**Small parallel air gripper**

**Who needs it**
- Builders of pick-and-place cells handling small machined and moulded parts.
- They need a compact two-finger parallel gripper with one air line. Its fingers must open by themselves when the air is released.

**Volume, cost and supply**
- 3,000 a year; factory cost at most 90 dollars.
- We have a general precision machine shop with grinding and assembly. Outside suppliers cover castings, heat treatment, plastics, sheet metal, sections, forgings, springs, sintering and coatings.

**Performance**
- Air: filtered, 0.35 to 0.7 MPa, through the user's valve.
- Grip: 7.1 N at each finger at 0.5 MPa.
- Payload: 72 g.
- Gap between gripping faces: 10.8 to 11.2 mm closed, 19.2 to 21.4 mm open, to suit existing jaws.
- 120 cycles a minute; finger position repeatable within 0.02 mm.
- Static loads at one finger's tip, fingers open: 58 N rearward, 18 N outward, 36 N through the thickness.
- Clean indoor use, no coolant or chips.

**Limits**
- 75 mm long, 42 mm across with fingers open, 19 mm thick.
- 80 g.

**Must fit**
- Jaws: fingers 4 x 5 mm, 12 mm long, with two through M2.5 threads 3 and 8.7 mm from the tip.
- Rear bracket (positions across, through thickness, from centre): 11 H9 recess 2 mm deep; M3 at (-9, 6) and (9, -6); 2 H9 pin hole at (7.6, 5.2).
- Both broad faces: two M3, 16 mm apart, 35 mm from the rear, 5 mm of thread.
- One narrow side: two M3, 11.4 mm apart, 39 mm from the rear.
- Air fittings: M3 x 0.5.
- Optional magnetic switches: side grooves with a 5.4 mm mouth, 6.4 mm wide inside and 4.3 mm deep.

The designer's answer:

## What the numbers ask for

Each finger travels about 4.6 mm, from a gap of 20.2 to one of 11.0, inside both bands. The 72 g part weighs 0.71 N. Two fingers at 7.1 N with friction of 0.2 hold 2.8 N, four times that, so acceleration has a reserve.

The hardest load is 36 N through the thickness. The tip is 14.7 mm from the finger's guide, so the guide bears 36 x 14.7 = 0.53 N m. That load, more than the grip, decides how the fingers are carried.

## Turning one pull into two opposite strokes

A cylinder along the gripper keeps it slim. Two ways of turning its stroke through a right angle compete.

- **A 45 degree wedge** is simple, but it slides under load. With friction of 0.1 it passes on about 0.82 of its force. From the 15.6 N left at the piston below, that is 15.6 / 2 x 0.82 = 6.4 N a finger, which is too little.
- **Two bell-crank levers** turn on small shafts and lose about a tenth. They win.

The pivots sit 7.5 mm either side of the axis. A 5 mm piston stroke swings each lever 18.4 degrees either way from the middle, since tan 18.4° = 2.5 / 7.5. A tip arm of 2.3 / sin 18.4° = 7.27 mm then gives the 4.6 mm. Both forks straddle one 2 mm roller in the rod's tip, so the fingers move together. The forks overlap by a half lap, and one lever turned over serves as the other.

## Bore, spring and grip

Pulling the piston back closes the fingers, so the air works on the rod side. A 10 mm bore and a 5.96 mm rod leave 50.6 mm². At 0.5 MPa that is 25.3 N.

The spring is coiled from 0.6 mm 304 stainless wire; twelve active coils give about 0.36 N/mm. It is 32.5 mm free and 16 mm fitted, so it gives 6 N open, 6.8 N at mid-stroke and 7.7 N closed. Thin-lipped U-cups drag an estimated 2.9 N. That leaves 15.6 N, and 15.6 / 2 x 7.5 / 7.27 x 0.9 = 7.2 N a finger.

Mid-stroke is close to the worst place, because the levers gain about a sixth towards both ends. An 8 mm bore with even a 4 mm rod has 38 mm², or 19 N, and fails.

## Carrying the fingers on balls

A plain slide is cheapest. But a finger base 11.7 mm long reacts a 7.1 N grip at the tip, 15.2 mm from the drive, with two forces about 7.8 mm apart, 14 N each. At friction of 0.1 they take 2.8 N from the grip, so plain slides lose.

Each finger runs on two rows of six 1.5 mm balls. A ball travels half as far as its finger, so a row needs 9.0 + 2.3 = 11.3 mm and fits the 11.7 mm base. No return path is needed, which saves cost and length.

The worst contact bears an estimated 27 N under the 36 N load. By Hertz's formula a flat vee would see about 4,900 MPa, over the roughly 3,800 allowed at 55 HRC. Gothic arches of 0.81 mm radius bring it to an estimated 2,400 MPa. Aluminium can't carry that, so the guide is a separate piece of 420 stainless, and both it and the fingers are milled, hardened to 55 HRC and ground. Balls come in gauges 0.001 mm apart, and each finger gets the gauge that takes up its play.

The open fingers span 34.8 mm over their bases, which sets the guide's 35 mm length. Four M1.6 bolts and two 2.5 mm dowels hold it. An M2 head's 4 mm seat would leave only 0.15 mm of wall in all between the ball track's relief and the outer face.

## A body shaped by its grooves

The body is 23 mm wide: 10 of bore, 2.2 of wall on each side and two switch grooves 4.3 deep. It is 16.4 mm thick: a 6.4 mm groove with 5 mm of M3 thread above and below. Milling the undercut grooves from solid would add work to every body. The cost aim favours an extruded section in 6063, sawn, machined and hard anodised, with the cylinder bored straight into it.

The ports lie 5.6 mm off the middle plane, beyond the bore's 5 mm radius, so 1 mm drillings slant 15 degrees inward to reach it. The vent sits on the opposite side of the groove from the nearby rear mounting thread.

## Levers, piston and small pieces

The levers have a ball, a neck and a fork at right angles. At 6,000 a year, investment casting in 420 leaves only the fork, hole and bearing surfaces to finish. They turn on hardened 2.48 mm shafts.

The piston and rod are one turning in 303, which does not short-circuit the switch magnet. The cap is turned aluminium, the stopper plates that keep the balls in are stamped 304, and the bumper is moulded TPU. The vent plug is turned brass and the label is die-cut film.

## Where each stroke ends

Opening ends softly, with the bumper on the bore's end. Closing on nothing ends when lugs on the two fingers meet. The closed gap therefore depends on the fingers alone, not on lever play. The piston's tail still has 0.5 mm to the cap's post.

## Bought parts and connections

Balls, needle roller, U-cups, O-ring, magnet, retaining ring, screws, dowels and filter are bought. One hose reaches the front port; the rear port breathes through the filter. There is no cable unless the user fits switches.

## Assembly and service

1. Build the finger unit: fingers with their inner stoppers into the guide, balls in through the coned track ends, outer stoppers on.
2. Press the dowels into the body and push in the rod seal from the rear. Fit the piston with its roller, seal, bumper and magnet.
3. Slide the levers in from the sides, drop in their shafts and lock them with set screws.
4. Bolt on the finger unit, then fit spring, cap and retaining ring.
5. Screw in the vent plug and apply the label.

For service, four bolts release the finger unit and one ring releases the cap.

## Check against the brief

- **Grip 7.1 N:** to be tested. The estimate is 7.2 N, and the margin rests on seal drag.
- **Payload 72 g:** to be tested. Even at 0.35 MPa an estimated 3.8 N a finger holds 1.5 N at friction of 0.2, over twice the weight.
- **0.35 to 0.7 MPa:** to be tested. At 0.35 MPa, 17.7 N of thrust less 7.7 of spring and about 2.6 of drag still closes the fingers. At 0.7 MPa the levers pass on at most (35.4 - 6) / 2 x 7.5 / 7.27 x 1.17 = 17.7 N a finger, under the 18 N tip load below.
- **Opening by itself:** to be tested. The spring's least force is 6 N, against an estimated 2 N of vented drag.
- **Gaps:** met. 11.0 mm lies within 10.8 to 11.2, which leaves each finger 0.1 mm of error; 20.2 mm lies within 19.2 to 21.4, which leaves 1.0 mm for the levers and bumper.
- **120 cycles a minute:** to be tested; the piston averages 20 mm/s.
- **Repeatability 0.02 mm:** to be tested.
- **Tip loads:** to be tested, above all at the balls. The blade sees 36 x 12 / 16.7 = 26 MPa at its root. The 58 N rearward load puts an estimated 13 N on its worst ball contact, half the 27 N above. The 18 N outward load passes through the lever to the bumper, with about 73 MPa at the weakest section of the lever's tip arm.
- **Size:** met. 67 mm long (limit 75), 36.6 mm across the stopper screws when open (42), 16.5 mm thick over the label (19).
- **Mass:** met, about 70 g of the 80 allowed.
- **Jaw, bracket, mounting, fitting and switch interfaces:** met. Jaw threads, rear M3 holes, M3 ports and grooves are drawn to the brief's sizes. Once anodised, the recess is 11.025 mm (11 H9 ends at 11.043) and the pin hole 2.005 mm (2 H9 ends at 2.025). The broad faces' M3 holes are 16 mm apart and 35 mm from the rear, the narrow side's 11.4 and 39 mm.
- **Clean indoor use:** met; the open guide depends on it.
- **90 dollars:** not costed. The extruded body, cast levers, shared lever shape and non-returning balls serve it; the ground arches and ball matching work against it. All pieces and assembly must be priced at 3,000 a year before release.

One hazard stays open: losing air drops the part. The buyer must be asked whether a drop can do harm; if so, the hose needs a pilot-operated check valve, with a second air line to release it. The guide has no dust cover, which suits clean cells only. The M1.6 bolts need a controlled 0.15 N m.

design.py (build123d, millimetres) builds the pieces and their assembly, and ends with product, the parts list, where each made piece names the folder of its shop programs.

FILE: design.py
"""Parallel air gripper, 10 mm bore, long stroke, single acting, normally open.

x runs along the bore from the guide's seat to the rear, y along the guide, z through the thickness.
Air on the rod side draws the piston back; two forked levers close the fingers; a spring opens them.
"""
from math import atan, cos, degrees, pi, radians, sin, sqrt, tan

from build123d import *


# Stroke
GAP_OPEN, GAP_CLOSED = 20.2, 11  # rated 19.2 +2.2 and 11.2 -0.4
STROKE = (GAP_OPEN - GAP_CLOSED) / 2  # of each finger
PISTON_STROKE = 5
RATED_MPA, MOST_MPA, CYCLES_A_SECOND = 0.5, 0.7, 2

# Body: the extruded section. Its hard anodising closes every hole by 0.025.
BODY_L, BODY_W, BODY_T, BODY_R = 47.8, 23, 16.4, 0.3
GROOVE_MOUTH, GROOVE_W, GROOVE_DEPTH = 5.4, 6.4, 4.3
LIP_T, LIP_R, GROOVE_R, LIP_BACK_R = 1.5, 0.7, 0.5, 0.2
LINE_PITCH, LINE_W = 9.7, 0.4

# Body: lever slot and cylinder
SLOT_W, SLOT_DEPTH = GROOVE_W, 8
PIVOT_X, PIVOT_Y, PIVOT_D = 3.3, 7.5, 2.52  # a slip fit on the shafts once anodised
SLOT_LEAD_END, SLOT_LEAD_REACH = 7, 0.6  # the lead-ins at the slot's sides run out here, with this radius
BORE_D, BORE_END, ROD_HOLE_D = 10, 16, 6.03
ROD_SEAL_MOUTH_D, ROD_SEAL_WALL = 7.6, 1  # the rod seal is pushed straight in from the bore and snaps behind this low wall
RECESS_D, RECESS_DEPTH = 11.05, 2  # centring recess 11 H9 once anodised
SEAL_LEAD_ANGLE = 30  # of the mouths that the seals pass
RING_GROOVE_D, RING_GROOVE_W, RING_T = 11.45, 1.1, 1  # for DIN 472 11 x 1
LEAD_IN, SMALL_MOUTH = 0.3, 0.1  # chamfers of bores, holes and spigots; of the shortest threads
REAMER_ROOM = 0.6  # blind holes are drilled so much deeper than they are reamed or tapped

# Low-friction pneumatic U-cups, 6 x 9 x 2 on the rod and 7 x 10 x 2 on the piston. Only their thin lips touch:
# vented, both break away at under 2 N, against the spring's 6 to 7.7; at 0.5 MPa they drag 2.9 N, which leaves 7.2 N a finger
ROD_CUP_BORE, PISTON_CUP_BORE, CUP_SECTION, CUP_H = 6, 7, 1.5, 2
CUP_HEEL, CUP_HEEL_PLAY, CUP_LIP_T, CUP_LIP_PRESS = 0.8, 0.1, 0.35, 0.15  # each lip stands so far into its face
CUP_GROOVE_W = 2.4
ROD_SEAL_GROOVE_D = ROD_CUP_BORE + 2 * CUP_SECTION
ROD_SEAL_X = BORE_END - ROD_SEAL_WALL - CUP_GROOVE_W  # of its heel

# Body: mounting holes, M3 x 0.5
M3, M3_DRILL = 3, 2.5
FACE_HOLE_X, FACE_HOLE_Y, FACE_THREAD, FACE_HOLE_D = 12.8, 8, 6, 2.6
SIDE_HOLE_X, SIDE_HOLE_Z = 8.8, 5.7
REAR_HOLES = [(-9, 6), (9, -6)]  # y, z
MOUNT_THREAD, MOUNT_DRILLED = 6.8, 7.6  # take 6 mm of screw
LOCATOR_AT, LOCATOR_D, LOCATOR_DEPTH = (7.6, 5.2), 2.03, 3  # pin hole 2 H9 once anodised

# Body: air ports, M3 x 0.5, each with a flat land round it for a fitting's gasket
PORT_Z = 5.6
PORTS = [(16.8, PORT_Z), (39.5, -PORT_Z)]  # x, z of the closing port and of the vent
PORT_THREAD, PORT_DRILLED = 3.8, 4.6
PASSAGE_D, PASSAGE_ANGLE, PASSAGE_OFFSET, PASSAGE_L = 1, 15, 0.5, 9.4  # slanted from port to bore

# Fastening of the guide and the lever shafts
M1_6, M1_6_DRILL, M2, M2_DRILL = 1.6, 1.25, 2, 1.6
BOLT_Y, BOLT_Z, BOLT_L, BOLT_THREAD, BOLT_DRILLED = 4.5, 6.05, 8, 4.4, 5
BOLT_HOLE_D, BOLT_SEAT_D, BOLT_SEAT_DEPTH = 1.8, 3.2, 1.7
BOLTS = [(a * BOLT_Y, b * BOLT_Z) for a, b in ((1, 1), (-1, 1), (-1, -1), (1, -1))]
DOWEL_D, DOWEL_L, DOWEL_Z, DOWEL_IN_BODY, DOWEL_IN_GUIDE = 2.5, 5, 5.7, 3, 2.3
DOWEL_PRESS_D, DOWEL_SLIP_D = 2.5, 2.52  # the first is 0.03 tight once anodised
DOWELS = [(0, DOWEL_Z), (0, -DOWEL_Z)]
SET_SCREW_Z, SET_SCREW_L = 5.7, 2
SET_SCREWS = [(PIVOT_Y, SET_SCREW_Z), (-PIVOT_Y, SET_SCREW_Z)]

# Guide
GUIDE_H, GUIDE_L, GUIDE_T, GUIDE_R, GUIDE_EDGE = 6, 35, 16.3, 0.5, 0.3
CHANNEL_W, CHANNEL_FLOOR = 6.2, 2.6
WINDOW_L, WINDOW_W = 8, 3  # the levers pass through
RELIEF_L, RELIEF_W, RELIEF_DEPTH, RELIEF_R = 11, 6.6, 1.6, 1.6  # room for the rod's tip and the forks

# Ball tracks: gothic arches that touch the balls at 45 degrees, with a grinding relief at the root
BALL_D, BALLS_A_ROW, BALL_PITCH = 1.5, 6, 1.52
TRACK_X, TRACK_Z = -4.5, 3
BALL_GAUGE_STEP, BALL_GAUGES = 0.001, 9  # balls are stocked in so many gauges under and over their size
BALL_PRELOAD = BALL_GAUGE_STEP / 2  # each finger takes the first gauge that leaves its measured tracks no play
TRACK_R = 0.54 * BALL_D  # 2400 MPa on the worst ball at the rated roll moment
TRACK_SHIFT = (TRACK_R - (BALL_D - BALL_PRELOAD) / 2) / sqrt(2)  # each flank's centre lies so far beyond the ball's, both ways
BALL_SPIN = degrees(1 / (BALL_D * sin(radians(45))))  # degrees for each mm of the finger; a ball travels half as far
TRACK_RELIEF_W, TRACK_RELIEF_DEPTH = 0.5, 1  # from the balls' centre
TRACK_MOUTH_R = BALL_D / 2 + LEAD_IN  # a 90 degree cone at each end leads the balls in

# Finger; y counts from the blade's gripping face
BLADE_L, BLADE_T, BLADE_W, BLADE_R, BLADE_ROOT_R, BLADE_EDGE = 12, 4, 5, 0.3, 0.3, 0.2
BASE_FRONT, BASE_BACK, BASE_W = -7.2, -2.8, 5.8
BASE_IN, BASE_OUT = -4.4, 7.3  # inner end
LUG_T, LUG_W = 0.6, 2.6  # behind the inner stopper; the two fingers' lugs meet and set the closed gap
LUG_L = GAP_CLOSED / 2 + BASE_IN
FINGER_TIP = BASE_FRONT - BLADE_L
M2_5, M2_5_DRILL, JAW_HOLE_FIRST, JAW_HOLE_PITCH, JAW_MOUTH = 2.5, 2.05, 3, 5.7, 0.15  # jaw threads M2.5 x 0.45
JAW_HOLES = [FINGER_TIP + JAW_HOLE_FIRST + k * JAW_HOLE_PITCH for k in range(2)]
POCKET_D, POCKET_DEPTH = 2.5, 3.1
POCKET_Y = PIVOT_Y + STROKE / 2 - GAP_OPEN / 2

# Stopper plate and its screws
STOPPER_T, STOPPER_R, STOPPER_EAR, STOPPER_HOLE_D = 0.4, 0.3, 0.5, 1.7  # the ears clear the guide however the plate sits on its screws
STOPPER_SCREW_X, STOPPER_SCREW_Z = -5.8, 1.4
STOPPER_SCREW_L, STOPPER_THREAD, STOPPER_DRILLED = 2, 2.15, 2.7
STOPPER_HEAD_D, STOPPER_HEAD_H = 2.4, 0.5

# Lever, drawn at mid-stroke about its pivot
SWING = degrees(atan(PISTON_STROKE / 2 / PIVOT_Y))  # to each side
TIP_REACH = STROKE / 2 / sin(radians(SWING))
HUB_D, HUB_W, HUB_BORE = 5, 6.2, 2.53  # the hub floats on its shaft, so that the tip finds its pocket's height
TIP_D, TIP_FLAT, NECK_D, ARM_ROOT_D = 2.48, 1, 1.5, 3.2
FORK_L, FORK_W, FORK_R, FORK_T = 8.5, 4.2, 0.5, 2.4
LAP_FROM, LAP_Z = 5.2, 0.1  # the two forks overlap by a half lap
FORK_SLOT_W, FORK_SLOT_FROM = 2.03, 7.2

# Lever shaft: it drops onto a step in the body's underside, and the set screw's tip stands in its neck
SHAFT_D, SHAFT_L, SHAFT_EDGE = 2.48, 15.6, 0.15
SHAFT_END_D, SHAFT_END_L, SHAFT_END_HOLE_D = 1.7, 0.8, 1.85
SHAFT_SHOULDER_D, SHAFT_TAPER_L = 2.2, 1  # the taper finds the lever's hole, and clears the unreamed end of the body's
SHAFT_NECK_D, SHAFT_NECK_W = 2.1, 2
SHAFT_SEAT_Z = SHAFT_END_L - SHAFT_L / 2

# Piston; lengths count from its front shoulder
BUMPER_D, BUMPER_BACK_D, BUMPER_BORE, BUMPER_T = 9.4, 8, 5.7, 1.5  # stretched over the rod and captive in the bore
NOTCH_W, NOTCH_DEPTH = 1, 0.4  # let the air under the seated bumper
PISTON_X = BORE_END + BUMPER_T
PISTON_D, PISTON_L, ROD_D = 9.9, 4.5, 5.96
COLLAR_D, COLLAR_L = 9.2, 0.8  # the groove's front wall is low, so that the air reaches the cup
MAGNET_D, MAGNET_BORE, MAGNET_T, MAGNET_SEAT_D, MAGNET_SEAT_L = 9.5, 7, 2.5, 6.94, 2.6
TAIL_D, TAIL_L = 5, 2.5
TAIL_FLATS, TAIL_FLATS_L = 4, 2  # parallel to the rod's slot: the piston is gripped and clocked by them
ROLLER_D, ROLLER_L, ROLLER_EDGE = 2, 5, 0.15
ROLLER_SLIP_D, ROLLER_PRESS_D = 2.02, 1.98  # the upper prong only guides the roller; the lower one lies on the anvil and grips it
ROLLER_X = PIVOT_X - PISTON_STROKE / 2
ROD_NOSE, ROD_SLOT_W, ROD_SLOT_DEPTH = 2.1, 2.8, 5.6
NOSE_D, NOSE_L, NOSE_TAPER = 5.5, 5.8, 15  # slot, holes and roller pass inside the rod seal's lip, which only the taper opens
NOSE_FLATS, NOSE_FLATS_L = ROLLER_L, 3.6  # the roller stops on the anvil, flush with both
NOSE_TAPER_L = (ROD_D - NOSE_D) / 2 / tan(radians(NOSE_TAPER))
PRONG_LEAD_FROM = 1.8  # from the axis, the slot's flanks open at 45 degrees to take the forks
SEAL_LEAD = LEAD_IN / tan(radians(SEAL_LEAD_ANGLE))
ROD_L = PISTON_X - ROLLER_X + ROD_NOSE

# Cap and spring; the cap's lengths count from its rear face
CAP_X = BODY_L - RECESS_DEPTH - RING_T
CAP_D, CAP_FLANGE, CAP_SPIGOT_D, CAP_L = 10.9, 1.2, 9.92, 4.2
CAP_GROOVE_D, CAP_GROOVE_W, CAP_GROOVE_AT = 8.4, 1.3, 2.75  # for O-ring 8 x 1
CAP_PLAY = 0.2  # the cap gives so far while the ring goes in; the spring holds it against the ring
CAP_SEAT = CAP_X - CAP_FLANGE - CAP_PLAY
SPRING_X = PISTON_X + PISTON_L + MAGNET_SEAT_L
SPRING_L = CAP_X - CAP_L - SPRING_X
SPRING_D, SPRING_WIRE, SPRING_COILS, SPRING_FREE = 7, 0.6, 12, 32.5  # 6 N open, 7.7 N closed
POST_CLEAR = 0.5  # the post guides the spring, and stays clear of the piston's tail when the fingers meet
POST_L = SPRING_L - TAIL_L - PISTON_STROKE - POST_CLEAR

# Vent plug and label
PLUG_L, PLUG_SUNK, PLUG_EDGE, PLUG_HOLE_D = 3, 0.1, 0.35, 0.8
PLUG_SLOT_W, PLUG_SLOT_DEPTH = 1, 0.6
FILTER_D, FILTER_SEAT_D, FILTER_L = 1.8, 1.5, 1.5
LABEL_X, LABEL_L, LABEL_W, LABEL_T, LABEL_R = 15, 27.5, 5, 0.1, 0.5

DRILL_POINT = 140
ON_BASE = (Align.CENTER, Align.CENTER, Align.MIN)


def facing(origin, normal):
    return Plane(origin=origin, z_dir=normal)


def point_of(d):
    """Height of a drill's point."""
    return d / 2 / tan(radians(DRILL_POINT / 2))


def turned(profile):
    """The solid of revolution about z of an outline of (radius, z)."""
    with BuildPart() as piece:
        with BuildSketch(Plane.XZ):
            Polygon(*profile, align=None)
        revolve(axis=Axis.Z)
    return piece.part


def blind_hole(d, depth, drill=None, drilled=None, mouth=LEAD_IN):
    """A chamfered hole down from z = 0: d wide (a thread's major diameter) to depth, then the drill's rest and point."""
    drill, drilled = drill or d, drilled or depth
    rest = [(drill / 2, -depth), (drill / 2, -drilled)] if drill < d else []
    return turned([(0, 0), (d / 2 + mouth, 0), (d / 2, -mouth), (d / 2, -depth), *rest, (0, -drilled - point_of(drill))])


def mouth_chamfer(d, mouth=LEAD_IN):
    return turned([(0, 0), (d / 2 + mouth, 0), (d / 2, -mouth), (0, -mouth)])


def body_outline():
    """Corners (y, z, radius) of the extruded section, once round."""
    side, top, floor = BODY_W / 2, BODY_T / 2, BODY_W / 2 - GROOVE_DEPTH
    quarter = [
        (floor, GROOVE_W / 2, GROOVE_R), (side - LIP_T, GROOVE_W / 2, LIP_BACK_R), (side - LIP_T, GROOVE_MOUTH / 2, LIP_BACK_R),
        (side, GROOVE_MOUTH / 2, LIP_R), (side, top, BODY_R),
        ((LINE_PITCH + LINE_W) / 2, top, 0), (LINE_PITCH / 2, top - LINE_W / 2, 0), ((LINE_PITCH - LINE_W) / 2, top, 0),
    ]
    half = quarter + [(-y, z, r) for y, z, r in reversed(quarter)]
    return half + [(-y, -z, r) for y, z, r in half]


def corner_arcs(corners):
    """Start, middle and end of the arc at each corner (u, v, radius) of a closed outline."""
    arcs = []
    for before, corner, after in zip(corners[-1:] + corners[:-1], corners, corners[1:] + corners[:1]):
        at, r = Vector(*corner[:2]), corner[2]
        back, on = (Vector(*before[:2]) - at).normalized(), (Vector(*after[:2]) - at).normalized()
        half = radians(back.get_angle(on)) / 2
        arcs.append((at + back * (r / tan(half)), at + (back + on).normalized() * (r / sin(half) - r), at + on * (r / tan(half))))
    return arcs


def rounded_outline(corners):
    """A sketch from corners (u, v, radius), counter-clockwise."""
    arcs = corner_arcs(corners)
    with BuildSketch() as sketch:
        with BuildLine():
            for corner, arc, following in zip(corners, arcs, arcs[1:] + arcs[:1]):
                if corner[2]:
                    ThreePointArc(*arc)
                Line(arc[2], following[0])
        make_face()
    return sketch.sketch


def passage(x, z):
    """Start, in the port's mouth, and direction of the drilling from a port to the bore."""
    up = 1 if z > 0 else -1
    return (x, -BODY_W / 2, z + up * PASSAGE_OFFSET), (0, cos(radians(PASSAGE_ANGLE)), -up * sin(radians(PASSAGE_ANGLE)))


def cylinder_profile():
    """(radius, x) of rod hole, seal groove, bore, cap seat, ring groove and centring recess."""
    rod, bore, recess = ROD_HOLE_D / 2, BORE_D / 2, RECESS_D / 2
    groove, mouth, seal_to = ROD_SEAL_GROOVE_D / 2, ROD_SEAL_MOUTH_D / 2, BORE_END - ROD_SEAL_WALL
    ring_to = BODY_L - RECESS_DEPTH
    return [
        (0, 0), (rod, 0), (rod, ROD_SEAL_X), (groove, ROD_SEAL_X), (groove, seal_to), (mouth, seal_to),
        (mouth, BORE_END - SEAL_LEAD), (mouth + LEAD_IN, BORE_END), (bore, BORE_END),
        (bore, CAP_SEAT - SEAL_LEAD), (bore + LEAD_IN, CAP_SEAT), (recess, CAP_SEAT),
        (recess, ring_to - RING_GROOVE_W), (RING_GROOVE_D / 2, ring_to - RING_GROOVE_W), (RING_GROOVE_D / 2, ring_to), (recess, ring_to),
        (recess, BODY_L - LEAD_IN), (recess + LEAD_IN, BODY_L), (0, BODY_L),
    ]


def edge_lead_in(length):
    """A 90 degree vee along x from the origin, in a face that looks up; it runs out round."""
    reach = SLOT_LEAD_REACH
    with BuildPart() as lead_in:
        with BuildSketch(Plane.YZ):
            Polygon((reach, 0), (-reach, 0), (0, -reach), align=None)
        extrude(amount=length, dir=(1, 0, 0))
        with Locations(facing((length, 0, 0), (0, 0, -1))):
            Cone(reach, 0, reach, align=ON_BASE)
    return lead_in.part


def make_body():
    section, cylinder, lead_in = rounded_outline(body_outline()), turned(cylinder_profile()), edge_lead_in(SLOT_LEAD_END)
    mount = blind_hole(M3, MOUNT_THREAD, M3_DRILL, MOUNT_DRILLED)
    port = blind_hole(M3, PORT_THREAD, M3_DRILL, PORT_DRILLED, SMALL_MOUTH)
    face_thread = blind_hole(M3, FACE_THREAD, FACE_HOLE_D, BODY_T / 2)
    with BuildPart() as body:
        extrude(Plane.YZ * section, BODY_L, dir=(1, 0, 0))
        with Locations(Plane.YZ):
            add(cylinder, mode=Mode.SUBTRACT)
        with Locations((SLOT_DEPTH / 2, 0, 0)):
            Box(SLOT_DEPTH, BODY_W, SLOT_W, mode=Mode.SUBTRACT)
        with Locations(*[Plane((0, out * BODY_W / 2, up * (SLOT_W / 2 + LEAD_IN - SLOT_LEAD_REACH)), (1, 0, 0), (0, out, 0)) for out in (1, -1) for up in (1, -1)]):
            add(lead_in, mode=Mode.SUBTRACT)

        # Broad faces: lever shafts and through mounting holes
        with Locations((PIVOT_X, PIVOT_Y, SHAFT_SEAT_Z), (PIVOT_X, -PIVOT_Y, SHAFT_SEAT_Z)):
            Cylinder(PIVOT_D / 2, BODY_T, align=ON_BASE, mode=Mode.SUBTRACT)
            Hole(SHAFT_END_HOLE_D / 2)
        for up, d in ((1, PIVOT_D), (-1, SHAFT_END_HOLE_D)):
            with Locations(*[facing((PIVOT_X, y, up * BODY_T / 2), (0, 0, up)) for y in (PIVOT_Y, -PIVOT_Y)]):
                add(mouth_chamfer(d), mode=Mode.SUBTRACT)
            with Locations(*[facing((FACE_HOLE_X, y, up * BODY_T / 2), (0, 0, up)) for y in (FACE_HOLE_Y, -FACE_HOLE_Y)]):
                add(face_thread, mode=Mode.SUBTRACT)

        # Front face: guide bolts, dowels and the shafts' set screws
        for places, hole in (
            (BOLTS, blind_hole(M1_6, BOLT_THREAD, M1_6_DRILL, BOLT_DRILLED)),
            (DOWELS, blind_hole(DOWEL_PRESS_D, DOWEL_IN_BODY + REAMER_ROOM)),
            (SET_SCREWS, blind_hole(M2, PIVOT_X, M2_DRILL, PIVOT_X + REAMER_ROOM, SMALL_MOUTH)),
        ):
            with Locations(*[facing((0, y, z), (-1, 0, 0)) for y, z in places]):
                add(hole, mode=Mode.SUBTRACT)

        # Rear face and far side: mounting threads and the locating hole
        with Locations(*[facing((BODY_L, y, z), (1, 0, 0)) for y, z in REAR_HOLES]):
            add(mount, mode=Mode.SUBTRACT)
        with Locations(facing((BODY_L, *LOCATOR_AT), (1, 0, 0))):
            add(blind_hole(LOCATOR_D, LOCATOR_DEPTH + REAMER_ROOM), mode=Mode.SUBTRACT)
        with Locations(*[facing((SIDE_HOLE_X, BODY_W / 2, z), (0, 1, 0)) for z in (SIDE_HOLE_Z, -SIDE_HOLE_Z)]):
            add(mount, mode=Mode.SUBTRACT)

        # Near side: ports and their passages
        with Locations(*[facing((x, -BODY_W / 2, z), (0, -1, 0)) for x, z in PORTS]):
            add(port, mode=Mode.SUBTRACT)
        with Locations(*[facing(*passage(x, z)) for x, z in PORTS]):
            Cylinder(PASSAGE_D / 2, PASSAGE_L, align=ON_BASE, mode=Mode.SUBTRACT)
    return body.part


def track_sketch(inward):
    """Both ball tracks across x and z: in the guide's walls (inward = -1) or the finger's flanks (1)."""
    with BuildSketch() as arch:
        with Locations((TRACK_SHIFT, -TRACK_SHIFT)):
            Circle(TRACK_R)
        with Locations((-TRACK_SHIFT, -TRACK_SHIFT)):
            Circle(TRACK_R, mode=Mode.INTERSECT)
        Rectangle(TRACK_RELIEF_W, TRACK_RELIEF_DEPTH, align=(Align.CENTER, Align.MIN))
    with BuildSketch(Plane.XZ) as tracks:
        for up in (1, -1):
            with Locations((TRACK_X, up * TRACK_Z)):
                add(arch.sketch, rotation=180 if up == inward else 0)
    return tracks.sketch


def track_mouths(y, out):
    """Both tracks' ends in the face at y, where the balls are led in."""
    return [facing((TRACK_X, y, z), (0, out, 0)) for z in (TRACK_Z, -TRACK_Z)]


def ball_lead_in():
    return turned([(0, 0), (TRACK_MOUTH_R, 0), (0, -TRACK_MOUTH_R)])


def make_guide():
    tracks, lead_in = track_sketch(-1), ball_lead_in()
    with BuildPart() as guide:
        with BuildSketch(Plane.YZ):
            RectangleRounded(GUIDE_L, GUIDE_T, GUIDE_R)
        extrude(amount=-GUIDE_H)
        chamfer(guide.faces().filter_by(Plane.YZ).edges(), GUIDE_EDGE)
        with BuildSketch(Plane.YZ.offset(-CHANNEL_FLOOR)):
            Rectangle(GUIDE_L, CHANNEL_W)
        extrude(amount=-GUIDE_H, mode=Mode.SUBTRACT)
        extrude(tracks, GUIDE_L, both=True, mode=Mode.SUBTRACT)
        with Locations(*track_mouths(GUIDE_L / 2, 1), *track_mouths(-GUIDE_L / 2, -1)):
            add(lead_in, mode=Mode.SUBTRACT)
        with BuildSketch(Plane.YZ):
            with Locations((PIVOT_Y, 0), (-PIVOT_Y, 0)):
                SlotOverall(WINDOW_L, WINDOW_W)
        extrude(amount=-CHANNEL_FLOOR, mode=Mode.SUBTRACT)
        with BuildSketch(Plane.YZ):
            RectangleRounded(RELIEF_L, RELIEF_W, RELIEF_R)
        extrude(amount=-RELIEF_DEPTH, mode=Mode.SUBTRACT)
        with Locations(*[facing((-GUIDE_H, y, z), (-1, 0, 0)) for y, z in BOLTS]):
            CounterBoreHole(BOLT_HOLE_D / 2, BOLT_SEAT_D / 2, BOLT_SEAT_DEPTH, GUIDE_H)
        with Locations(*[facing((0, y, z), (1, 0, 0)) for y, z in DOWELS]):
            add(blind_hole(DOWEL_SLIP_D, DOWEL_IN_GUIDE + REAMER_ROOM), mode=Mode.SUBTRACT)
    return guide.part


def make_finger():
    tracks, lead_in = track_sketch(1), ball_lead_in()
    with BuildPart() as finger:
        with Locations((BASE_FRONT, BASE_IN, 0)):
            Box(BASE_BACK - BASE_FRONT, BASE_OUT - BASE_IN, BASE_W, align=(Align.MIN, Align.MIN, Align.CENTER))
        with BuildSketch(Plane.YZ.offset(BASE_FRONT)):
            RectangleRounded(BLADE_T, BLADE_W, BLADE_R, align=(Align.MIN, Align.CENTER))
        extrude(amount=-BLADE_L)
        shoulder = finger.faces().filter_by(Plane.YZ).sort_by(Axis.X)[1]
        fillet(shoulder.inner_wires()[0].edges(), BLADE_ROOT_R)
        chamfer(finger.faces().sort_by(Axis.X)[0].edges(), BLADE_EDGE)
        with Locations((BASE_BACK, BASE_IN, 0)):
            Box(LUG_T, LUG_L, LUG_W, align=(Align.MAX, Align.MAX, Align.CENTER))
        inner_end = finger.faces().filter_by(Plane.XZ).sort_by(Axis.Y)[1]
        fillet(inner_end.edges().sort_by_distance((BASE_BACK - LUG_T, BASE_IN, 0))[:3], BLADE_ROOT_R)
        extrude(tracks, BASE_OUT, both=True, mode=Mode.SUBTRACT)
        with Locations(*track_mouths(BASE_OUT, 1), *track_mouths(BASE_IN, -1)):
            add(lead_in, mode=Mode.SUBTRACT)
        with Locations(facing((BASE_BACK, POCKET_Y, 0), (1, 0, 0))):
            add(blind_hole(POCKET_D, POCKET_DEPTH), mode=Mode.SUBTRACT)
        with Locations(*[facing((x, 0, 0), (0, 1, 0)) for x in JAW_HOLES]):
            Cylinder(M2_5 / 2, BLADE_T, align=ON_BASE, mode=Mode.SUBTRACT)
        for y, out in ((0, -1), (BLADE_T, 1)):
            with Locations(*[facing((x, y, 0), (0, out, 0)) for x in JAW_HOLES]):
                add(mouth_chamfer(M2_5, JAW_MOUTH), mode=Mode.SUBTRACT)
        for y, out in ((BASE_IN, -1), (BASE_OUT, 1)):
            with Locations(*[facing((STOPPER_SCREW_X, y, z), (0, out, 0)) for z in (STOPPER_SCREW_Z, -STOPPER_SCREW_Z)]):
                add(blind_hole(M1_6, STOPPER_THREAD, M1_6_DRILL, STOPPER_DRILLED, SMALL_MOUTH), mode=Mode.SUBTRACT)
    return finger.part


def lever_blank(stock=0.0):
    """Hub, ball-tipped arm toward -x and the fork's arm toward -y, with stock on the ball and the hub's faces."""
    arm = turned([(0, 0), (ARM_ROOT_D / 2, 0), (NECK_D / 2, TIP_REACH - TIP_D / 2), (NECK_D / 2, TIP_REACH), (0, TIP_REACH)])
    with BuildPart() as blank:
        Cylinder(HUB_D / 2, HUB_W + 2 * stock)
        chamfer(blank.edges().filter_by(GeomType.CIRCLE), LEAD_IN + stock)
        with Locations(facing((0, 0, 0), (-1, 0, 0))):
            add(arm)
        with Locations(facing((-TIP_REACH, 0, 0), (-1, 0, 0))):
            Sphere(TIP_D / 2 + stock)
        split(bisect_by=Plane.YZ.offset(-TIP_REACH - TIP_FLAT))
        with BuildSketch() as fork:
            Rectangle(FORK_W, FORK_L, align=(Align.CENTER, Align.MAX))
            fillet(fork.vertices().group_by(Axis.Y)[0], FORK_R)
        extrude(amount=FORK_T / 2, both=True)
    return blank.part


def make_lever():
    blank = lever_blank()
    with BuildPart() as lever:
        add(blank)
        with Locations((0, -LAP_FROM, LAP_Z)):
            Box(2 * FORK_W, FORK_L, FORK_T, align=(Align.CENTER, Align.MAX, Align.MAX), mode=Mode.SUBTRACT)
        with BuildSketch():
            with Locations((0, -FORK_L)):
                SlotCenterToCenter(2 * (FORK_L - FORK_SLOT_FROM), FORK_SLOT_W, rotation=90)
                RegularPolygon(FORK_SLOT_W / 2 + LEAD_IN, 4)
        extrude(amount=FORK_T, mode=Mode.SUBTRACT)
        Hole(HUB_BORE / 2)
        with Locations(*[facing((0, 0, up * HUB_W / 2), (0, 0, up)) for up in (1, -1)]):
            add(mouth_chamfer(HUB_BORE), mode=Mode.SUBTRACT)
    return lever.part


def make_lever_shaft():
    """Along z, about its middle; the thin end points down."""
    r, end, top = SHAFT_D / 2, SHAFT_END_D / 2, SHAFT_L / 2
    blank = turned([
        (0, -top), (end - LEAD_IN, -top), (end, LEAD_IN - top), (end, SHAFT_SEAT_Z), (SHAFT_SHOULDER_D / 2, SHAFT_SEAT_Z), (r, SHAFT_SEAT_Z + SHAFT_TAPER_L),
        (r, top - SHAFT_EDGE), (r - SHAFT_EDGE, top), (0, top)])
    with BuildPart() as shaft:
        add(blank)
        with BuildSketch(Plane.XY.offset(SET_SCREW_Z)):
            Circle(SHAFT_D)
            Circle(SHAFT_NECK_D / 2, mode=Mode.SUBTRACT)
        extrude(amount=SHAFT_NECK_W / 2, both=True, mode=Mode.SUBTRACT)
    return shaft.part


def make_piston():
    """Along z: the shoulder at 0, the rod below it. The roller lies along x, and goes in from -x."""
    nose, rod, collar, head, seat, tail = NOSE_D / 2, ROD_D / 2, COLLAR_D / 2, PISTON_D / 2, MAGNET_SEAT_D / 2, TAIL_D / 2
    groove, groove_end, seat_end = PISTON_CUP_BORE / 2, COLLAR_L + CUP_GROOVE_W, PISTON_L + MAGNET_SEAT_L
    blank = turned([
        (0, -ROD_L), (nose - LEAD_IN, -ROD_L), (nose, SEAL_LEAD - ROD_L), (nose, NOSE_L - ROD_L), (rod, NOSE_L + NOSE_TAPER_L - ROD_L), (rod, 0),
        (collar - LEAD_IN, 0), (collar, LEAD_IN), (collar, COLLAR_L), (groove, COLLAR_L), (groove, groove_end), (head, groove_end),
        (head, PISTON_L - LEAD_IN), (head - LEAD_IN, PISTON_L), (seat, PISTON_L), (seat, seat_end), (tail, seat_end),
        (tail, seat_end + TAIL_L - LEAD_IN), (tail - LEAD_IN, seat_end + TAIL_L), (0, seat_end + TAIL_L)])
    flank = [(ROD_SLOT_W / 2, PRONG_LEAD_FROM), (ROD_SLOT_W / 2 + rod - PRONG_LEAD_FROM, rod)]
    half_slot = flank + [(-u, v) for u, v in reversed(flank)]
    with BuildPart() as piston:
        add(blank)
        with BuildSketch(Plane.XY.offset(-ROD_L)):
            Polygon(*half_slot, *[(-u, -v) for u, v in half_slot], align=None)
        extrude(amount=ROD_SLOT_DEPTH, mode=Mode.SUBTRACT)
        for z, across, length in ((-ROD_L, NOSE_FLATS, NOSE_FLATS_L), (seat_end + TAIL_L - TAIL_FLATS_L, TAIL_FLATS, TAIL_FLATS_L)):
            with BuildSketch(Plane.XY.offset(z)):
                Rectangle(ROD_D, ROD_D)
                Rectangle(across, ROD_D, mode=Mode.SUBTRACT)
            extrude(amount=length, mode=Mode.SUBTRACT)
        for way, d in ((-1, ROLLER_SLIP_D), (1, ROLLER_PRESS_D)):
            with Locations(facing((0, 0, ROD_NOSE - ROD_L), (way, 0, 0))):
                Cylinder(d / 2, rod, align=ON_BASE, mode=Mode.SUBTRACT)
        with Locations(facing((-NOSE_FLATS / 2, 0, ROD_NOSE - ROD_L), (-1, 0, 0))):
            add(mouth_chamfer(ROLLER_SLIP_D, LEAD_IN), mode=Mode.SUBTRACT)
    return piston.part


def make_cap():
    """Along z: the rear face at 0, the spring's post on top."""
    flange, spigot, post = CAP_D / 2, CAP_SPIGOT_D / 2, TAIL_D / 2
    blank = turned([
        (0, 0), (flange, 0), (flange, CAP_FLANGE), (spigot, CAP_FLANGE), (spigot, CAP_L - LEAD_IN), (spigot - LEAD_IN, CAP_L),
        (post, CAP_L), (post, CAP_L + POST_L - LEAD_IN), (post - LEAD_IN, CAP_L + POST_L), (0, CAP_L + POST_L)])
    with BuildPart() as cap:
        add(blank)
        with BuildSketch(Plane.XY.offset(CAP_GROOVE_AT)):
            Circle(CAP_D)
            Circle(CAP_GROOVE_D / 2, mode=Mode.SUBTRACT)
        extrude(amount=CAP_GROOVE_W / 2, both=True, mode=Mode.SUBTRACT)
    return cap.part


def stopper_outline():
    """Corners (u, v, radius) about the middle of the two holes; the ears reach into the guide's tracks."""
    front, ear = BASE_FRONT - STOPPER_SCREW_X, TRACK_X - STOPPER_SCREW_X
    side = BASE_W / 2
    half = [(ear + STOPPER_EAR, side, STOPPER_R), (ear, side + STOPPER_EAR, STOPPER_R), (ear - STOPPER_EAR, side, STOPPER_R), (front, side, STOPPER_R)]
    return half + [(u, -v, r) for u, v, r in reversed(half)]


def make_stopper():
    outline = rounded_outline(stopper_outline())
    with BuildPart() as stopper:
        extrude(outline, STOPPER_T, dir=(0, 0, 1))
        with Locations((0, STOPPER_SCREW_Z), (0, -STOPPER_SCREW_Z)):
            Hole(STOPPER_HOLE_D / 2)
    return stopper.part


def make_ring(d, bore, length):
    with BuildPart() as ring:
        with BuildSketch():
            Circle(d / 2)
            Circle(bore / 2, mode=Mode.SUBTRACT)
        extrude(amount=length)
    return ring.part


def make_spring():
    return make_ring(SPRING_D, SPRING_D - 2 * SPRING_WIRE, SPRING_L)


def make_bumper():
    """Along z: the wide face, which meets the bore's end round the rod seal's mouth, at 0."""
    ring = turned([(BUMPER_BORE / 2, 0), (BUMPER_D / 2, 0), (BUMPER_D / 2, NOTCH_DEPTH), (BUMPER_BACK_D / 2, BUMPER_T), (BUMPER_BORE / 2, BUMPER_T)])
    with BuildPart() as bumper:
        add(ring)
        with PolarLocations(BUMPER_BORE / 2, 4, start_angle=45):
            Box(BUMPER_BORE, NOTCH_W, NOTCH_DEPTH, align=ON_BASE, mode=Mode.SUBTRACT)
    return bumper.part


def make_vent_plug():
    """Along z: the inner end, which takes the filter, at 0."""
    with BuildPart() as plug:
        Cylinder(M3 / 2, PLUG_L, align=ON_BASE)
        chamfer(plug.edges().filter_by(GeomType.CIRCLE).sort_by(Axis.Z)[0], PLUG_EDGE)
        with Locations(facing((0, 0, 0), (0, 0, -1))):
            CounterBoreHole(PLUG_HOLE_D / 2, FILTER_SEAT_D / 2, FILTER_L)
        with Locations((0, 0, PLUG_L)):
            Box(2 * M3, PLUG_SLOT_W, 2 * PLUG_SLOT_DEPTH, mode=Mode.SUBTRACT)
    return plug.part


def make_label():
    with BuildPart() as label:
        with BuildSketch():
            RectangleRounded(LABEL_L, LABEL_W, LABEL_R)
        extrude(amount=LABEL_T)
    return label.part


# Bought parts

def make_ball():
    with BuildPart() as ball:
        Sphere(BALL_D / 2)
    return ball.part


def make_needle_roller():
    with BuildPart() as roller:
        Cylinder(ROLLER_D / 2, ROLLER_L)
        fillet(roller.edges().filter_by(GeomType.CIRCLE), ROLLER_EDGE)
    return roller.part


def make_u_cup(bore):
    """Along z, unfitted: the heel at 0, the lips on top."""
    middle, heel, lip = (bore + CUP_SECTION) / 2, CUP_SECTION / 2 - CUP_HEEL_PLAY, CUP_SECTION / 2 + CUP_LIP_PRESS
    half = [(heel, 0), (heel, CUP_HEEL), (lip, CUP_H - CUP_LIP_T), (lip - CUP_LIP_PRESS, CUP_H), (lip - CUP_LIP_T, CUP_H), (heel - CUP_LIP_T, CUP_HEEL)]
    return turned([(middle + u, z) for u, z in half] + [(middle - u, z) for u, z in reversed(half)])


def make_o_ring(bore, cord):
    with BuildPart() as ring:
        Torus((bore + cord) / 2, cord / 2)
    return ring.part


def make_guide_bolt():
    """ISO 4762 M1.6"""
    with BuildPart() as bolt:
        Cylinder(1.5, M1_6, align=ON_BASE)
        chamfer(bolt.edges().sort_by(Axis.Z)[-1], 0.12)
        with BuildSketch():
            Circle(M1_6 / 2)
        extrude(amount=-BOLT_L)
        chamfer(bolt.edges().sort_by(Axis.Z)[0], 0.19)
        with BuildSketch(Plane.XY.offset(M1_6)):
            RegularPolygon(0.75, 6, major_radius=False)
        extrude(amount=-0.9, mode=Mode.SUBTRACT)
    return bolt.part


def make_set_screw():
    """ISO 4026 M2"""
    with BuildPart() as screw:
        with BuildSketch():
            Circle(M2 / 2)
        extrude(amount=-SET_SCREW_L)
        chamfer(screw.edges().sort_by(Axis.Z)[0], 0.24)
        with BuildSketch():
            RegularPolygon(0.45, 6, major_radius=False)
        extrude(amount=-0.8, mode=Mode.SUBTRACT)
    return screw.part


def make_dowel():
    """ISO 2338"""
    with BuildPart() as dowel:
        Cylinder(DOWEL_D / 2, DOWEL_L, align=ON_BASE)
        chamfer(dowel.edges().filter_by(GeomType.CIRCLE), DOWEL_D / 10)
    return dowel.part


def make_stopper_screw():
    """JCIS 10-70 no. 0 pan head M1.6"""
    with BuildPart() as screw:
        Cylinder(STOPPER_HEAD_D / 2, STOPPER_HEAD_H, align=ON_BASE)
        fillet(screw.edges().sort_by(Axis.Z)[-1], 0.25)
        with BuildSketch():
            Circle(M1_6 / 2)
        extrude(amount=-STOPPER_SCREW_L)
        with BuildSketch(Plane.XY.offset(STOPPER_HEAD_H)):
            Rectangle(1.4, 0.35)
            Rectangle(0.35, 1.4)
        extrude(amount=-0.45, mode=Mode.SUBTRACT)
    return screw.part


def make_retaining_ring():
    """DIN 472 11 x 1, as it sits in its groove."""
    outer = RING_GROOVE_D / 2
    with BuildPart() as ring:
        with BuildSketch():
            Circle(outer)
            with Locations((0, 0.3)):
                Circle(outer - 1.2, mode=Mode.SUBTRACT)
            with Locations((2.1, 3.5), (-2.1, 3.5)):
                Circle(1.35)
                Circle(0.6, mode=Mode.SUBTRACT)
            with Locations((0, outer)):
                Rectangle(2.4, 3, mode=Mode.SUBTRACT)
        extrude(amount=RING_T)
    return ring.part


def make_magnet():
    ring = make_ring(MAGNET_D, MAGNET_BORE, MAGNET_T)
    with BuildPart() as magnet:
        add(ring)
        chamfer(magnet.edges().filter_by(GeomType.CIRCLE).group_by(SortBy.RADIUS)[0], LEAD_IN)
    return magnet.part


def make_filter():
    with BuildPart() as plug:
        Cylinder(FILTER_D / 2, FILTER_L, align=ON_BASE)
    return plug.part

if __name__ == "__main__":
    AXIS_Z = BODY_T / 2
    level = Pos(0, 0, AXIS_Z)
    sides = [level, level * Rot(180, 0, 0)]  # the near half of the mechanism is the far half turned over
    rearward, forward = Rot(0, 90, 0), Rot(0, -90, 0)
    finger_places = [side * Pos(0, GAP_OPEN / 2, 0) for side in sides]
    stopper_places = [place * Pos(STOPPER_SCREW_X, y, 0) * Rot(turn, 0, 0) for place in finger_places for y, turn in ((BASE_IN, 90), (BASE_OUT, -90))]
    first_ball = BASE_IN + (BASE_OUT - BASE_IN - STROKE / 2 - (BALLS_A_ROW - 1) * BALL_PITCH) / 2
    ball_places = [place * Pos(TRACK_X, first_ball + k * BALL_PITCH, z) for place in finger_places for z in (TRACK_Z, -TRACK_Z) for k in range(BALLS_A_ROW)]
    piston_place = level * Pos(PISTON_X, 0, 0) * rearward
    cap_place = level * Pos(CAP_X, 0, 0) * forward
    plug_place = level * Pos(PORTS[1][0], PLUG_L + PLUG_SUNK - BODY_W / 2, PORTS[1][1]) * Rot(90, 0, 0)
    finger, lever, shaft, stopper, ball = make_finger(), make_lever(), make_lever_shaft(), make_stopper(), make_ball()
    bolt, set_screw, stopper_screw, dowel = make_guide_bolt(), make_set_screw(), make_stopper_screw(), make_dowel()

    assembly = Compound(children=[
        level * make_body(),  # Body-1
        level * make_guide(),  # Guide-1
        *[place * finger for place in finger_places],  # Finger
        *[place * stopper for place in stopper_places],  # Stopper
        *[place * Pos(0, v, STOPPER_T) * stopper_screw for place in stopper_places for v in (STOPPER_SCREW_Z, -STOPPER_SCREW_Z)],  # Stopper screw
        *[place * ball for place in ball_places],  # Ball
        *[side * Pos(PIVOT_X, PIVOT_Y, 0) * Rot(0, 0, -SWING) * lever for side in sides],  # Lever
        *[level * Pos(PIVOT_X, y, 0) * shaft for y in (PIVOT_Y, -PIVOT_Y)],  # Lever shaft
        *[level * Pos(PIVOT_X - SHAFT_NECK_D / 2 - SET_SCREW_L, y, z) * forward * set_screw for y, z in SET_SCREWS],  # Set screw
        *[level * Pos(BOLT_SEAT_DEPTH - GUIDE_H, y, z) * forward * bolt for y, z in BOLTS],  # Guide bolt
        *[level * Pos(DOWEL_IN_BODY - DOWEL_L, y, z) * rearward * dowel for y, z in DOWELS],  # Dowel
        piston_place * make_piston(),  # Piston-1
        level * Pos(ROLLER_X, 0, 0) * make_needle_roller(),  # Needle roller-1
        piston_place * Pos(0, 0, -BUMPER_T) * make_bumper(),  # Bumper-1
        piston_place * Pos(0, 0, COLLAR_L + CUP_GROOVE_W) * Rot(180, 0, 0) * make_u_cup(PISTON_CUP_BORE),  # Piston seal-1
        piston_place * Pos(0, 0, PISTON_L) * make_magnet(),  # Magnet-1
        level * Pos(ROD_SEAL_X, 0, 0) * rearward * make_u_cup(ROD_CUP_BORE),  # Rod seal-1
        level * Pos(SPRING_X, 0, 0) * rearward * make_spring(),  # Spring-1
        cap_place * make_cap(),  # Cap-1
        cap_place * Pos(0, 0, CAP_GROOVE_AT) * make_o_ring(8, 1),  # Cap gasket-1
        level * Pos(CAP_X, 0, 0) * rearward * make_retaining_ring(),  # Retaining ring-1
        plug_place * make_vent_plug(),  # Vent plug-1
        plug_place * make_filter(),  # Vent filter-1
        level * Pos(LABEL_X + LABEL_L / 2, 0, BODY_T / 2) * make_label(),  # Label-1
    ])

    def copies(name, first, last):
        return [f"{name}-{k}" for k in range(first, last + 1)]

    def put(names, way, travel):
        return {"put": [names] if isinstance(names, str) else names, "from": way, "travel": travel}

    FRONT, REAR, FAR, NEAR, UP, DOWN = [-1, 0, 0], [1, 0, 0], [0, 1, 0], [0, -1, 0], [0, 0, 1], [0, 0, -1]
    ROW = 2 * BALLS_A_ROW
    PISTON_AREA = pi / 4 * (BORE_D ** 2 - ROD_D ** 2)
    HALVES = [(1, "far", 1), (2, "near", -1)]
    BALLS = [(n, place.position, *HALVES[(n - 1) // ROW]) for n, place in enumerate(ball_places, 1)]

    product = {
        "name": "Parallel air gripper, 10 mm bore, long stroke, normally open",
        "yearly": 3000,
        "pieces": {
            "Body": {"folder": "body", "material": "aluminium 6063-T6", "finish": "#cfccc6 anodised aluminium"},  # its taps are oversize for the coat
            "Guide": {"folder": "guide", "material": "stainless steel 420", "finish": "stainless steel"},
            "Finger": {"folder": "finger", "material": "stainless steel 420", "finish": "stainless steel"},
            "Lever": {"folder": "lever", "material": "stainless steel 420", "finish": "stainless steel"},
            "Lever shaft": {"folder": "lever_shaft", "material": "stainless steel 420", "finish": "blackened steel"},
            "Piston": {"folder": "piston", "material": "stainless steel 303", "finish": "stainless steel"},
            "Cap": {"folder": "cap", "material": "aluminium 6061-T6", "finish": "anodised aluminium"},
            "Stopper": {"folder": "stopper", "material": "stainless steel 304", "finish": "stainless steel"},
            "Spring": {"folder": "spring", "material": "stainless steel 304", "finish": "stainless steel"},
            "Bumper": {"folder": "bumper", "material": "TPU", "finish": "#c9a45a plastic"},
            "Vent plug": {"folder": "vent_plug", "material": "brass C360", "finish": "nickel",
                          "threads": [{"male": True, "d": M3, "pitch": 0.5, "from": [0, 0, 0], "to": [0, 0, PLUG_L]}]},
            "Label": {"folder": "label", "material": "PET", "finish": "#b9b7b2 plastic"},
            "Ball": {"bought": f"bearing ball {BALL_D} ISO 3290 G10, in gauges of {BALL_GAUGE_STEP} to +-{BALL_GAUGES * BALL_GAUGE_STEP:.3f}, one gauge matched to each finger",
                     "material": "bearing steel 100Cr6", "finish": "chrome", "grams": 0.014},
            "Guide bolt": {"bought": "ISO4762 M1.6x8"},
            "Set screw": {"bought": "ISO4026 M2x2"},
            "Dowel": {"bought": "ISO2338 2.5x5"},
            "Stopper screw": {"bought": "precision pan head screw JCIS 10-70 no. 0 M1.6x2", "material": "stainless steel 304", "finish": "stainless steel", "grams": 0.05,
                              "threads": [{"male": True, "d": M1_6, "pitch": 0.35, "from": [0, 0, 0], "to": [0, 0, -STOPPER_SCREW_L]}]},
            "Needle roller": {"bought": "needle roller 2 x 5 with flat ends, hardened and ground", "material": "bearing steel 100Cr6", "finish": "steel", "grams": 0.12},
            "Piston seal": {"bought": "low-friction pneumatic U-cup lip seal 7 x 10 x 2, NBR 70 Shore A, greased", "material": "rubber NBR", "finish": "black rubber", "grams": 0.07},
            "Rod seal": {"bought": "low-friction pneumatic U-cup lip seal 6 x 9 x 2, NBR 70 Shore A, greased", "material": "rubber NBR", "finish": "black rubber", "grams": 0.06},
            "Cap gasket": {"bought": "ORING 8x1", "material": "rubber NBR"},
            "Magnet": {"bought": "ring magnet NdFeB 9.5 x 7 x 2.5, axial, nickel plated", "finish": "nickel", "grams": 0.6},
            "Retaining ring": {"bought": "internal circlip DIN 472 11 x 1, nickel plated", "material": "spring steel", "finish": "nickel", "grams": 0.3, "flexible": True},
            "Vent filter": {"bought": "porous polyvinyl formal filter element 1.8 x 1.5", "material": "foam", "finish": "white plastic", "grams": 0.01},
        },
        "bodies": {
            "body": ["Body-1"],
            "piston": ["Piston-1", "Needle roller-1", "Bumper-1", "Piston seal-1", "Magnet-1"],
            **{f"{side} lever": [f"Lever-{k}"] for k, side, _ in HALVES},
            **{f"{side} finger": [f"Finger-{k}", *copies("Stopper", 2 * k - 1, 2 * k), *copies("Stopper screw", 4 * k - 3, 4 * k)] for k, side, _ in HALVES},
            **{f"ball {n}": [f"Ball-{n}"] for n, *_ in BALLS},
        },
        # Guide bolts, set screws, stopper screws and the vent plug go in with thread locker, which is not listed
        "joins": [
            ["Dowel-1", "Body-1", "press"], ["Dowel-2", "Body-1", "press"], ["Needle roller-1", "Piston-1", "press"],
            ["Bumper-1", "Piston-1", "press"], ["Magnet-1", "Piston-1", "glue"], ["Vent filter-1", "Vent plug-1", "press"], ["Label-1", "Body-1", "glue"],
        ],
        "joints": [
            {"name": "grip", "type": "slide", "on": "body", "moves": "piston", "at": [PISTON_X, 0, AXIS_Z], "axis": REAR, "range": [0, PISTON_STROKE]},
            *[{"name": f"{side} lever", "type": "hinge", "on": "body", "moves": f"{side} lever", "at": [PIVOT_X, s * PIVOT_Y, AXIS_Z], "axis": [0, 0, s], "range": [0, 2 * SWING]} for _, side, s in HALVES],
            *[{"name": f"{side} finger", "type": "slide", "on": "body", "moves": f"{side} finger", "at": [TRACK_X, s * GAP_OPEN / 2, AXIS_Z], "axis": [0, -s, 0], "range": [0, STROKE]} for _, side, s in HALVES],
            *[{"name": f"ball {n}", "type": "turn-slide", "on": "body", "moves": f"ball {n}", "at": list(at), "axis": [0, -s, 0], "about": [-s if at.Z > AXIS_Z else s, 0, 0],
               "range": {"slide": [0, STROKE / 2], "turn": [0, STROKE * BALL_SPIN]}} for n, at, _, _, s in BALLS],
        ],
        "loops": [
            *[{"type": "slot", "between": [f"{side} lever", "piston"], "at": [ROLLER_X, 0, AXIS_Z], "axis": UP, "along": [sin(radians(SWING)), s * cos(radians(SWING)), 0]} for _, side, s in HALVES],
            *[{"type": "slot", "between": [f"{side} finger", f"{side} lever"], "at": [PIVOT_X - TIP_REACH * cos(radians(SWING)), s * (PIVOT_Y + STROKE / 2), AXIS_Z], "axis": UP, "along": REAR} for _, side, s in HALVES],
        ],
        "couples": [{"follows": f"ball {n}.{motion}", "drive": f"{side} finger", "ratio": ratio, "between": [f"Ball-{n}", f"Finger-{k}"], "friction": True, "planet": True}
                    for n, _, k, side, _ in BALLS for motion, ratio in (("slide", 0.5), ("turn", BALL_SPIN))],
        "stops": [{"joint": "grip", "at": 0, "between": ["Bumper-1", "Body-1"]}, {"joint": "grip", "at": PISTON_STROKE, "between": ["Finger-1", "Finger-2"]}],
        "springs": [{"copy": "Spring-1", "from": ["piston", [SPRING_X, 0, AXIS_Z]], "to": ["body", [SPRING_X + SPRING_L, 0, AXIS_Z]]}],
        # Supply: air at 0.35 to 0.7 MPa from the user's 3/2 valve and flow restrictor into the front port; the rear port breathes through its filter.
        # There is no board and no cable. Venting opens the fingers. The magnet serves optional switches in the side grooves.
        # The cylinder only pulls; rated and peak are its thrust before spring and friction, and speed is the mean at 120 cycles a minute
        "drives": [{"joint": "grip", "by": ["Body-1", "Piston-1"], "rated": round(RATED_MPA * PISTON_AREA), "peak": round(MOST_MPA * PISTON_AREA), "speed": round(2 * CYCLES_A_SECOND * PISTON_STROKE)}],
        # The payload hangs between both fingers
        "tools": [{"on": "Finger-1", "at": [FINGER_TIP, GAP_OPEN / 2, AXIS_Z], "payload_kg": 0.072}],
        "order": [
            {"put": ["Body-1"]},
            put(copies("Dowel", 1, 2), FRONT, 8),
            put("Rod seal-1", REAR, 40),  # heel first, on the spigot of a resin bar that the bore guides, until it snaps in
            {"group": "piston", "steps": [
                {"put": ["Piston-1"]}, put("Needle roller-1", UP, 10), put("Piston seal-1", FRONT, 24), put("Bumper-1", FRONT, 22), put("Magnet-1", REAR, 10)]},
            put("@piston", REAR, 52),  # held by the tail's flats, which set the rod's slot level
            *[put(f"Lever-{k}", [sin(radians(SWING)), s * cos(radians(SWING)), 0], 16) for k, _, s in HALVES],
            put(copies("Lever shaft", 1, 2), UP, 18),
            put(copies("Set screw", 1, 2), FRONT, 14),
            *[{"group": f"{side} finger", "steps": [
                {"put": [f"Finger-{k}"]}, put(f"Stopper-{2 * k - 1}", [0, -s, 0], 5), put(copies("Stopper screw", 4 * k - 3, 4 * k - 2), [0, -s, 0], 5)]} for k, side, s in HALVES],
            # The spans of the tracks are measured over master balls, and each finger gets the gauge that the difference calls for.
            # The guide stands on end, the finger held by its blade; the inner stopper catches the balls until the outer one is on.
            {"group": "finger unit", "steps": [
                {"put": ["Guide-1"]},
                *[step for k, side, s in HALVES for step in (
                    put(f"@{side} finger", [0, s, 0], 16),
                    *[put([f"Ball-{n}", f"Ball-{n + BALLS_A_ROW}"], [0, s, 0], 14) for n in range(ROW * (k - 1) + 1, ROW * k - BALLS_A_ROW + 1)],
                    put(f"Stopper-{2 * k}", [0, s, 0], 5),
                    put(copies("Stopper screw", 4 * k - 1, 4 * k), [0, s, 0], 5))]]},
            put("@finger unit", FRONT, 12),
            put(copies("Guide bolt", 1, 4), FRONT, 25),
            put("Spring-1", REAR, 26),  # drawn at its fitted length; the cap compresses it
            {"group": "cap", "steps": [{"put": ["Cap-1"]}, put("Cap gasket-1", FRONT, 14)]},
            put("@cap", REAR, 20),
            put("Retaining ring-1", REAR, 6),
            {"group": "vent", "steps": [{"put": ["Vent plug-1"]}, put("Vent filter-1", FAR, 4)]},
            put("@vent", NEAR, 6),
            put("Label-1", UP, 5),
        ],
        "show": [{"move": {"grip": value}, "seconds": seconds} for value, seconds in (
            (PISTON_STROKE, 1.4), (PISTON_STROKE, 0.6), (0, 1.4), (0, 0.4), (PISTON_STROKE, 0.5), (0, 0.5), *[(PISTON_STROKE, 0.3), (0, 0.3)] * 2)],
        "spec": {
            "size": [BODY_L - FINGER_TIP, None, BODY_T], "grams": 70,
            "mates": [["Body-1", "M3"], ["Finger-1", "M2.5"], ["Finger-2", "M2.5"]],
            "work": [{"drive": "grip", "by": "fluid", "out": f"{side} finger", "travel": STROKE, "newtons": 7.1, "rated": round(RATED_MPA * PISTON_AREA)} for _, side, _ in HALVES],
            "loads": [{"in": "Body-1", "bar": 10 * MOST_MPA},
                      {"on": "Finger-1", "newtons": 58, "way": REAR, "at": [FINGER_TIP, (GAP_OPEN + BLADE_T) / 2, AXIS_Z]},
                      {"on": "Finger-1", "newtons": 18, "way": FAR, "at": [FINGER_TIP, GAP_OPEN / 2, AXIS_Z]},  # 0.26 N m in pitch
                      {"on": "Finger-2", "newtons": 36, "way": DOWN, "at": [FINGER_TIP, -(GAP_OPEN + BLADE_T) / 2, AXIS_Z]}],  # 0.53 N m in roll
            # The closing air ends in the rod-side chamber and leaves by the way it came
            "flows": [{"of": "air", "bar": 10 * MOST_MPA, "in": [PORTS[0][0], 1 - BODY_W / 2, AXIS_Z + PORTS[0][1]],
                       "out": [BORE_END + BUMPER_T / 2, 0, AXIS_Z - BORE_D / 4 - (BUMPER_D + BUMPER_BACK_D) / 8], "open": {"grip": 0}, "bore": 0.6},
                      {"of": "air", "bar": 0.1, "in": [PORTS[1][0], 0, AXIS_Z + (BORE_D + SPRING_D) / 4],
                       "out": [PORTS[1][0], PORT_THREAD - BODY_W / 2, AXIS_Z + PORTS[1][1]], "open": {"grip": PISTON_STROKE}, "bore": 0.6}],  # as far as the porous filter
        },
    }
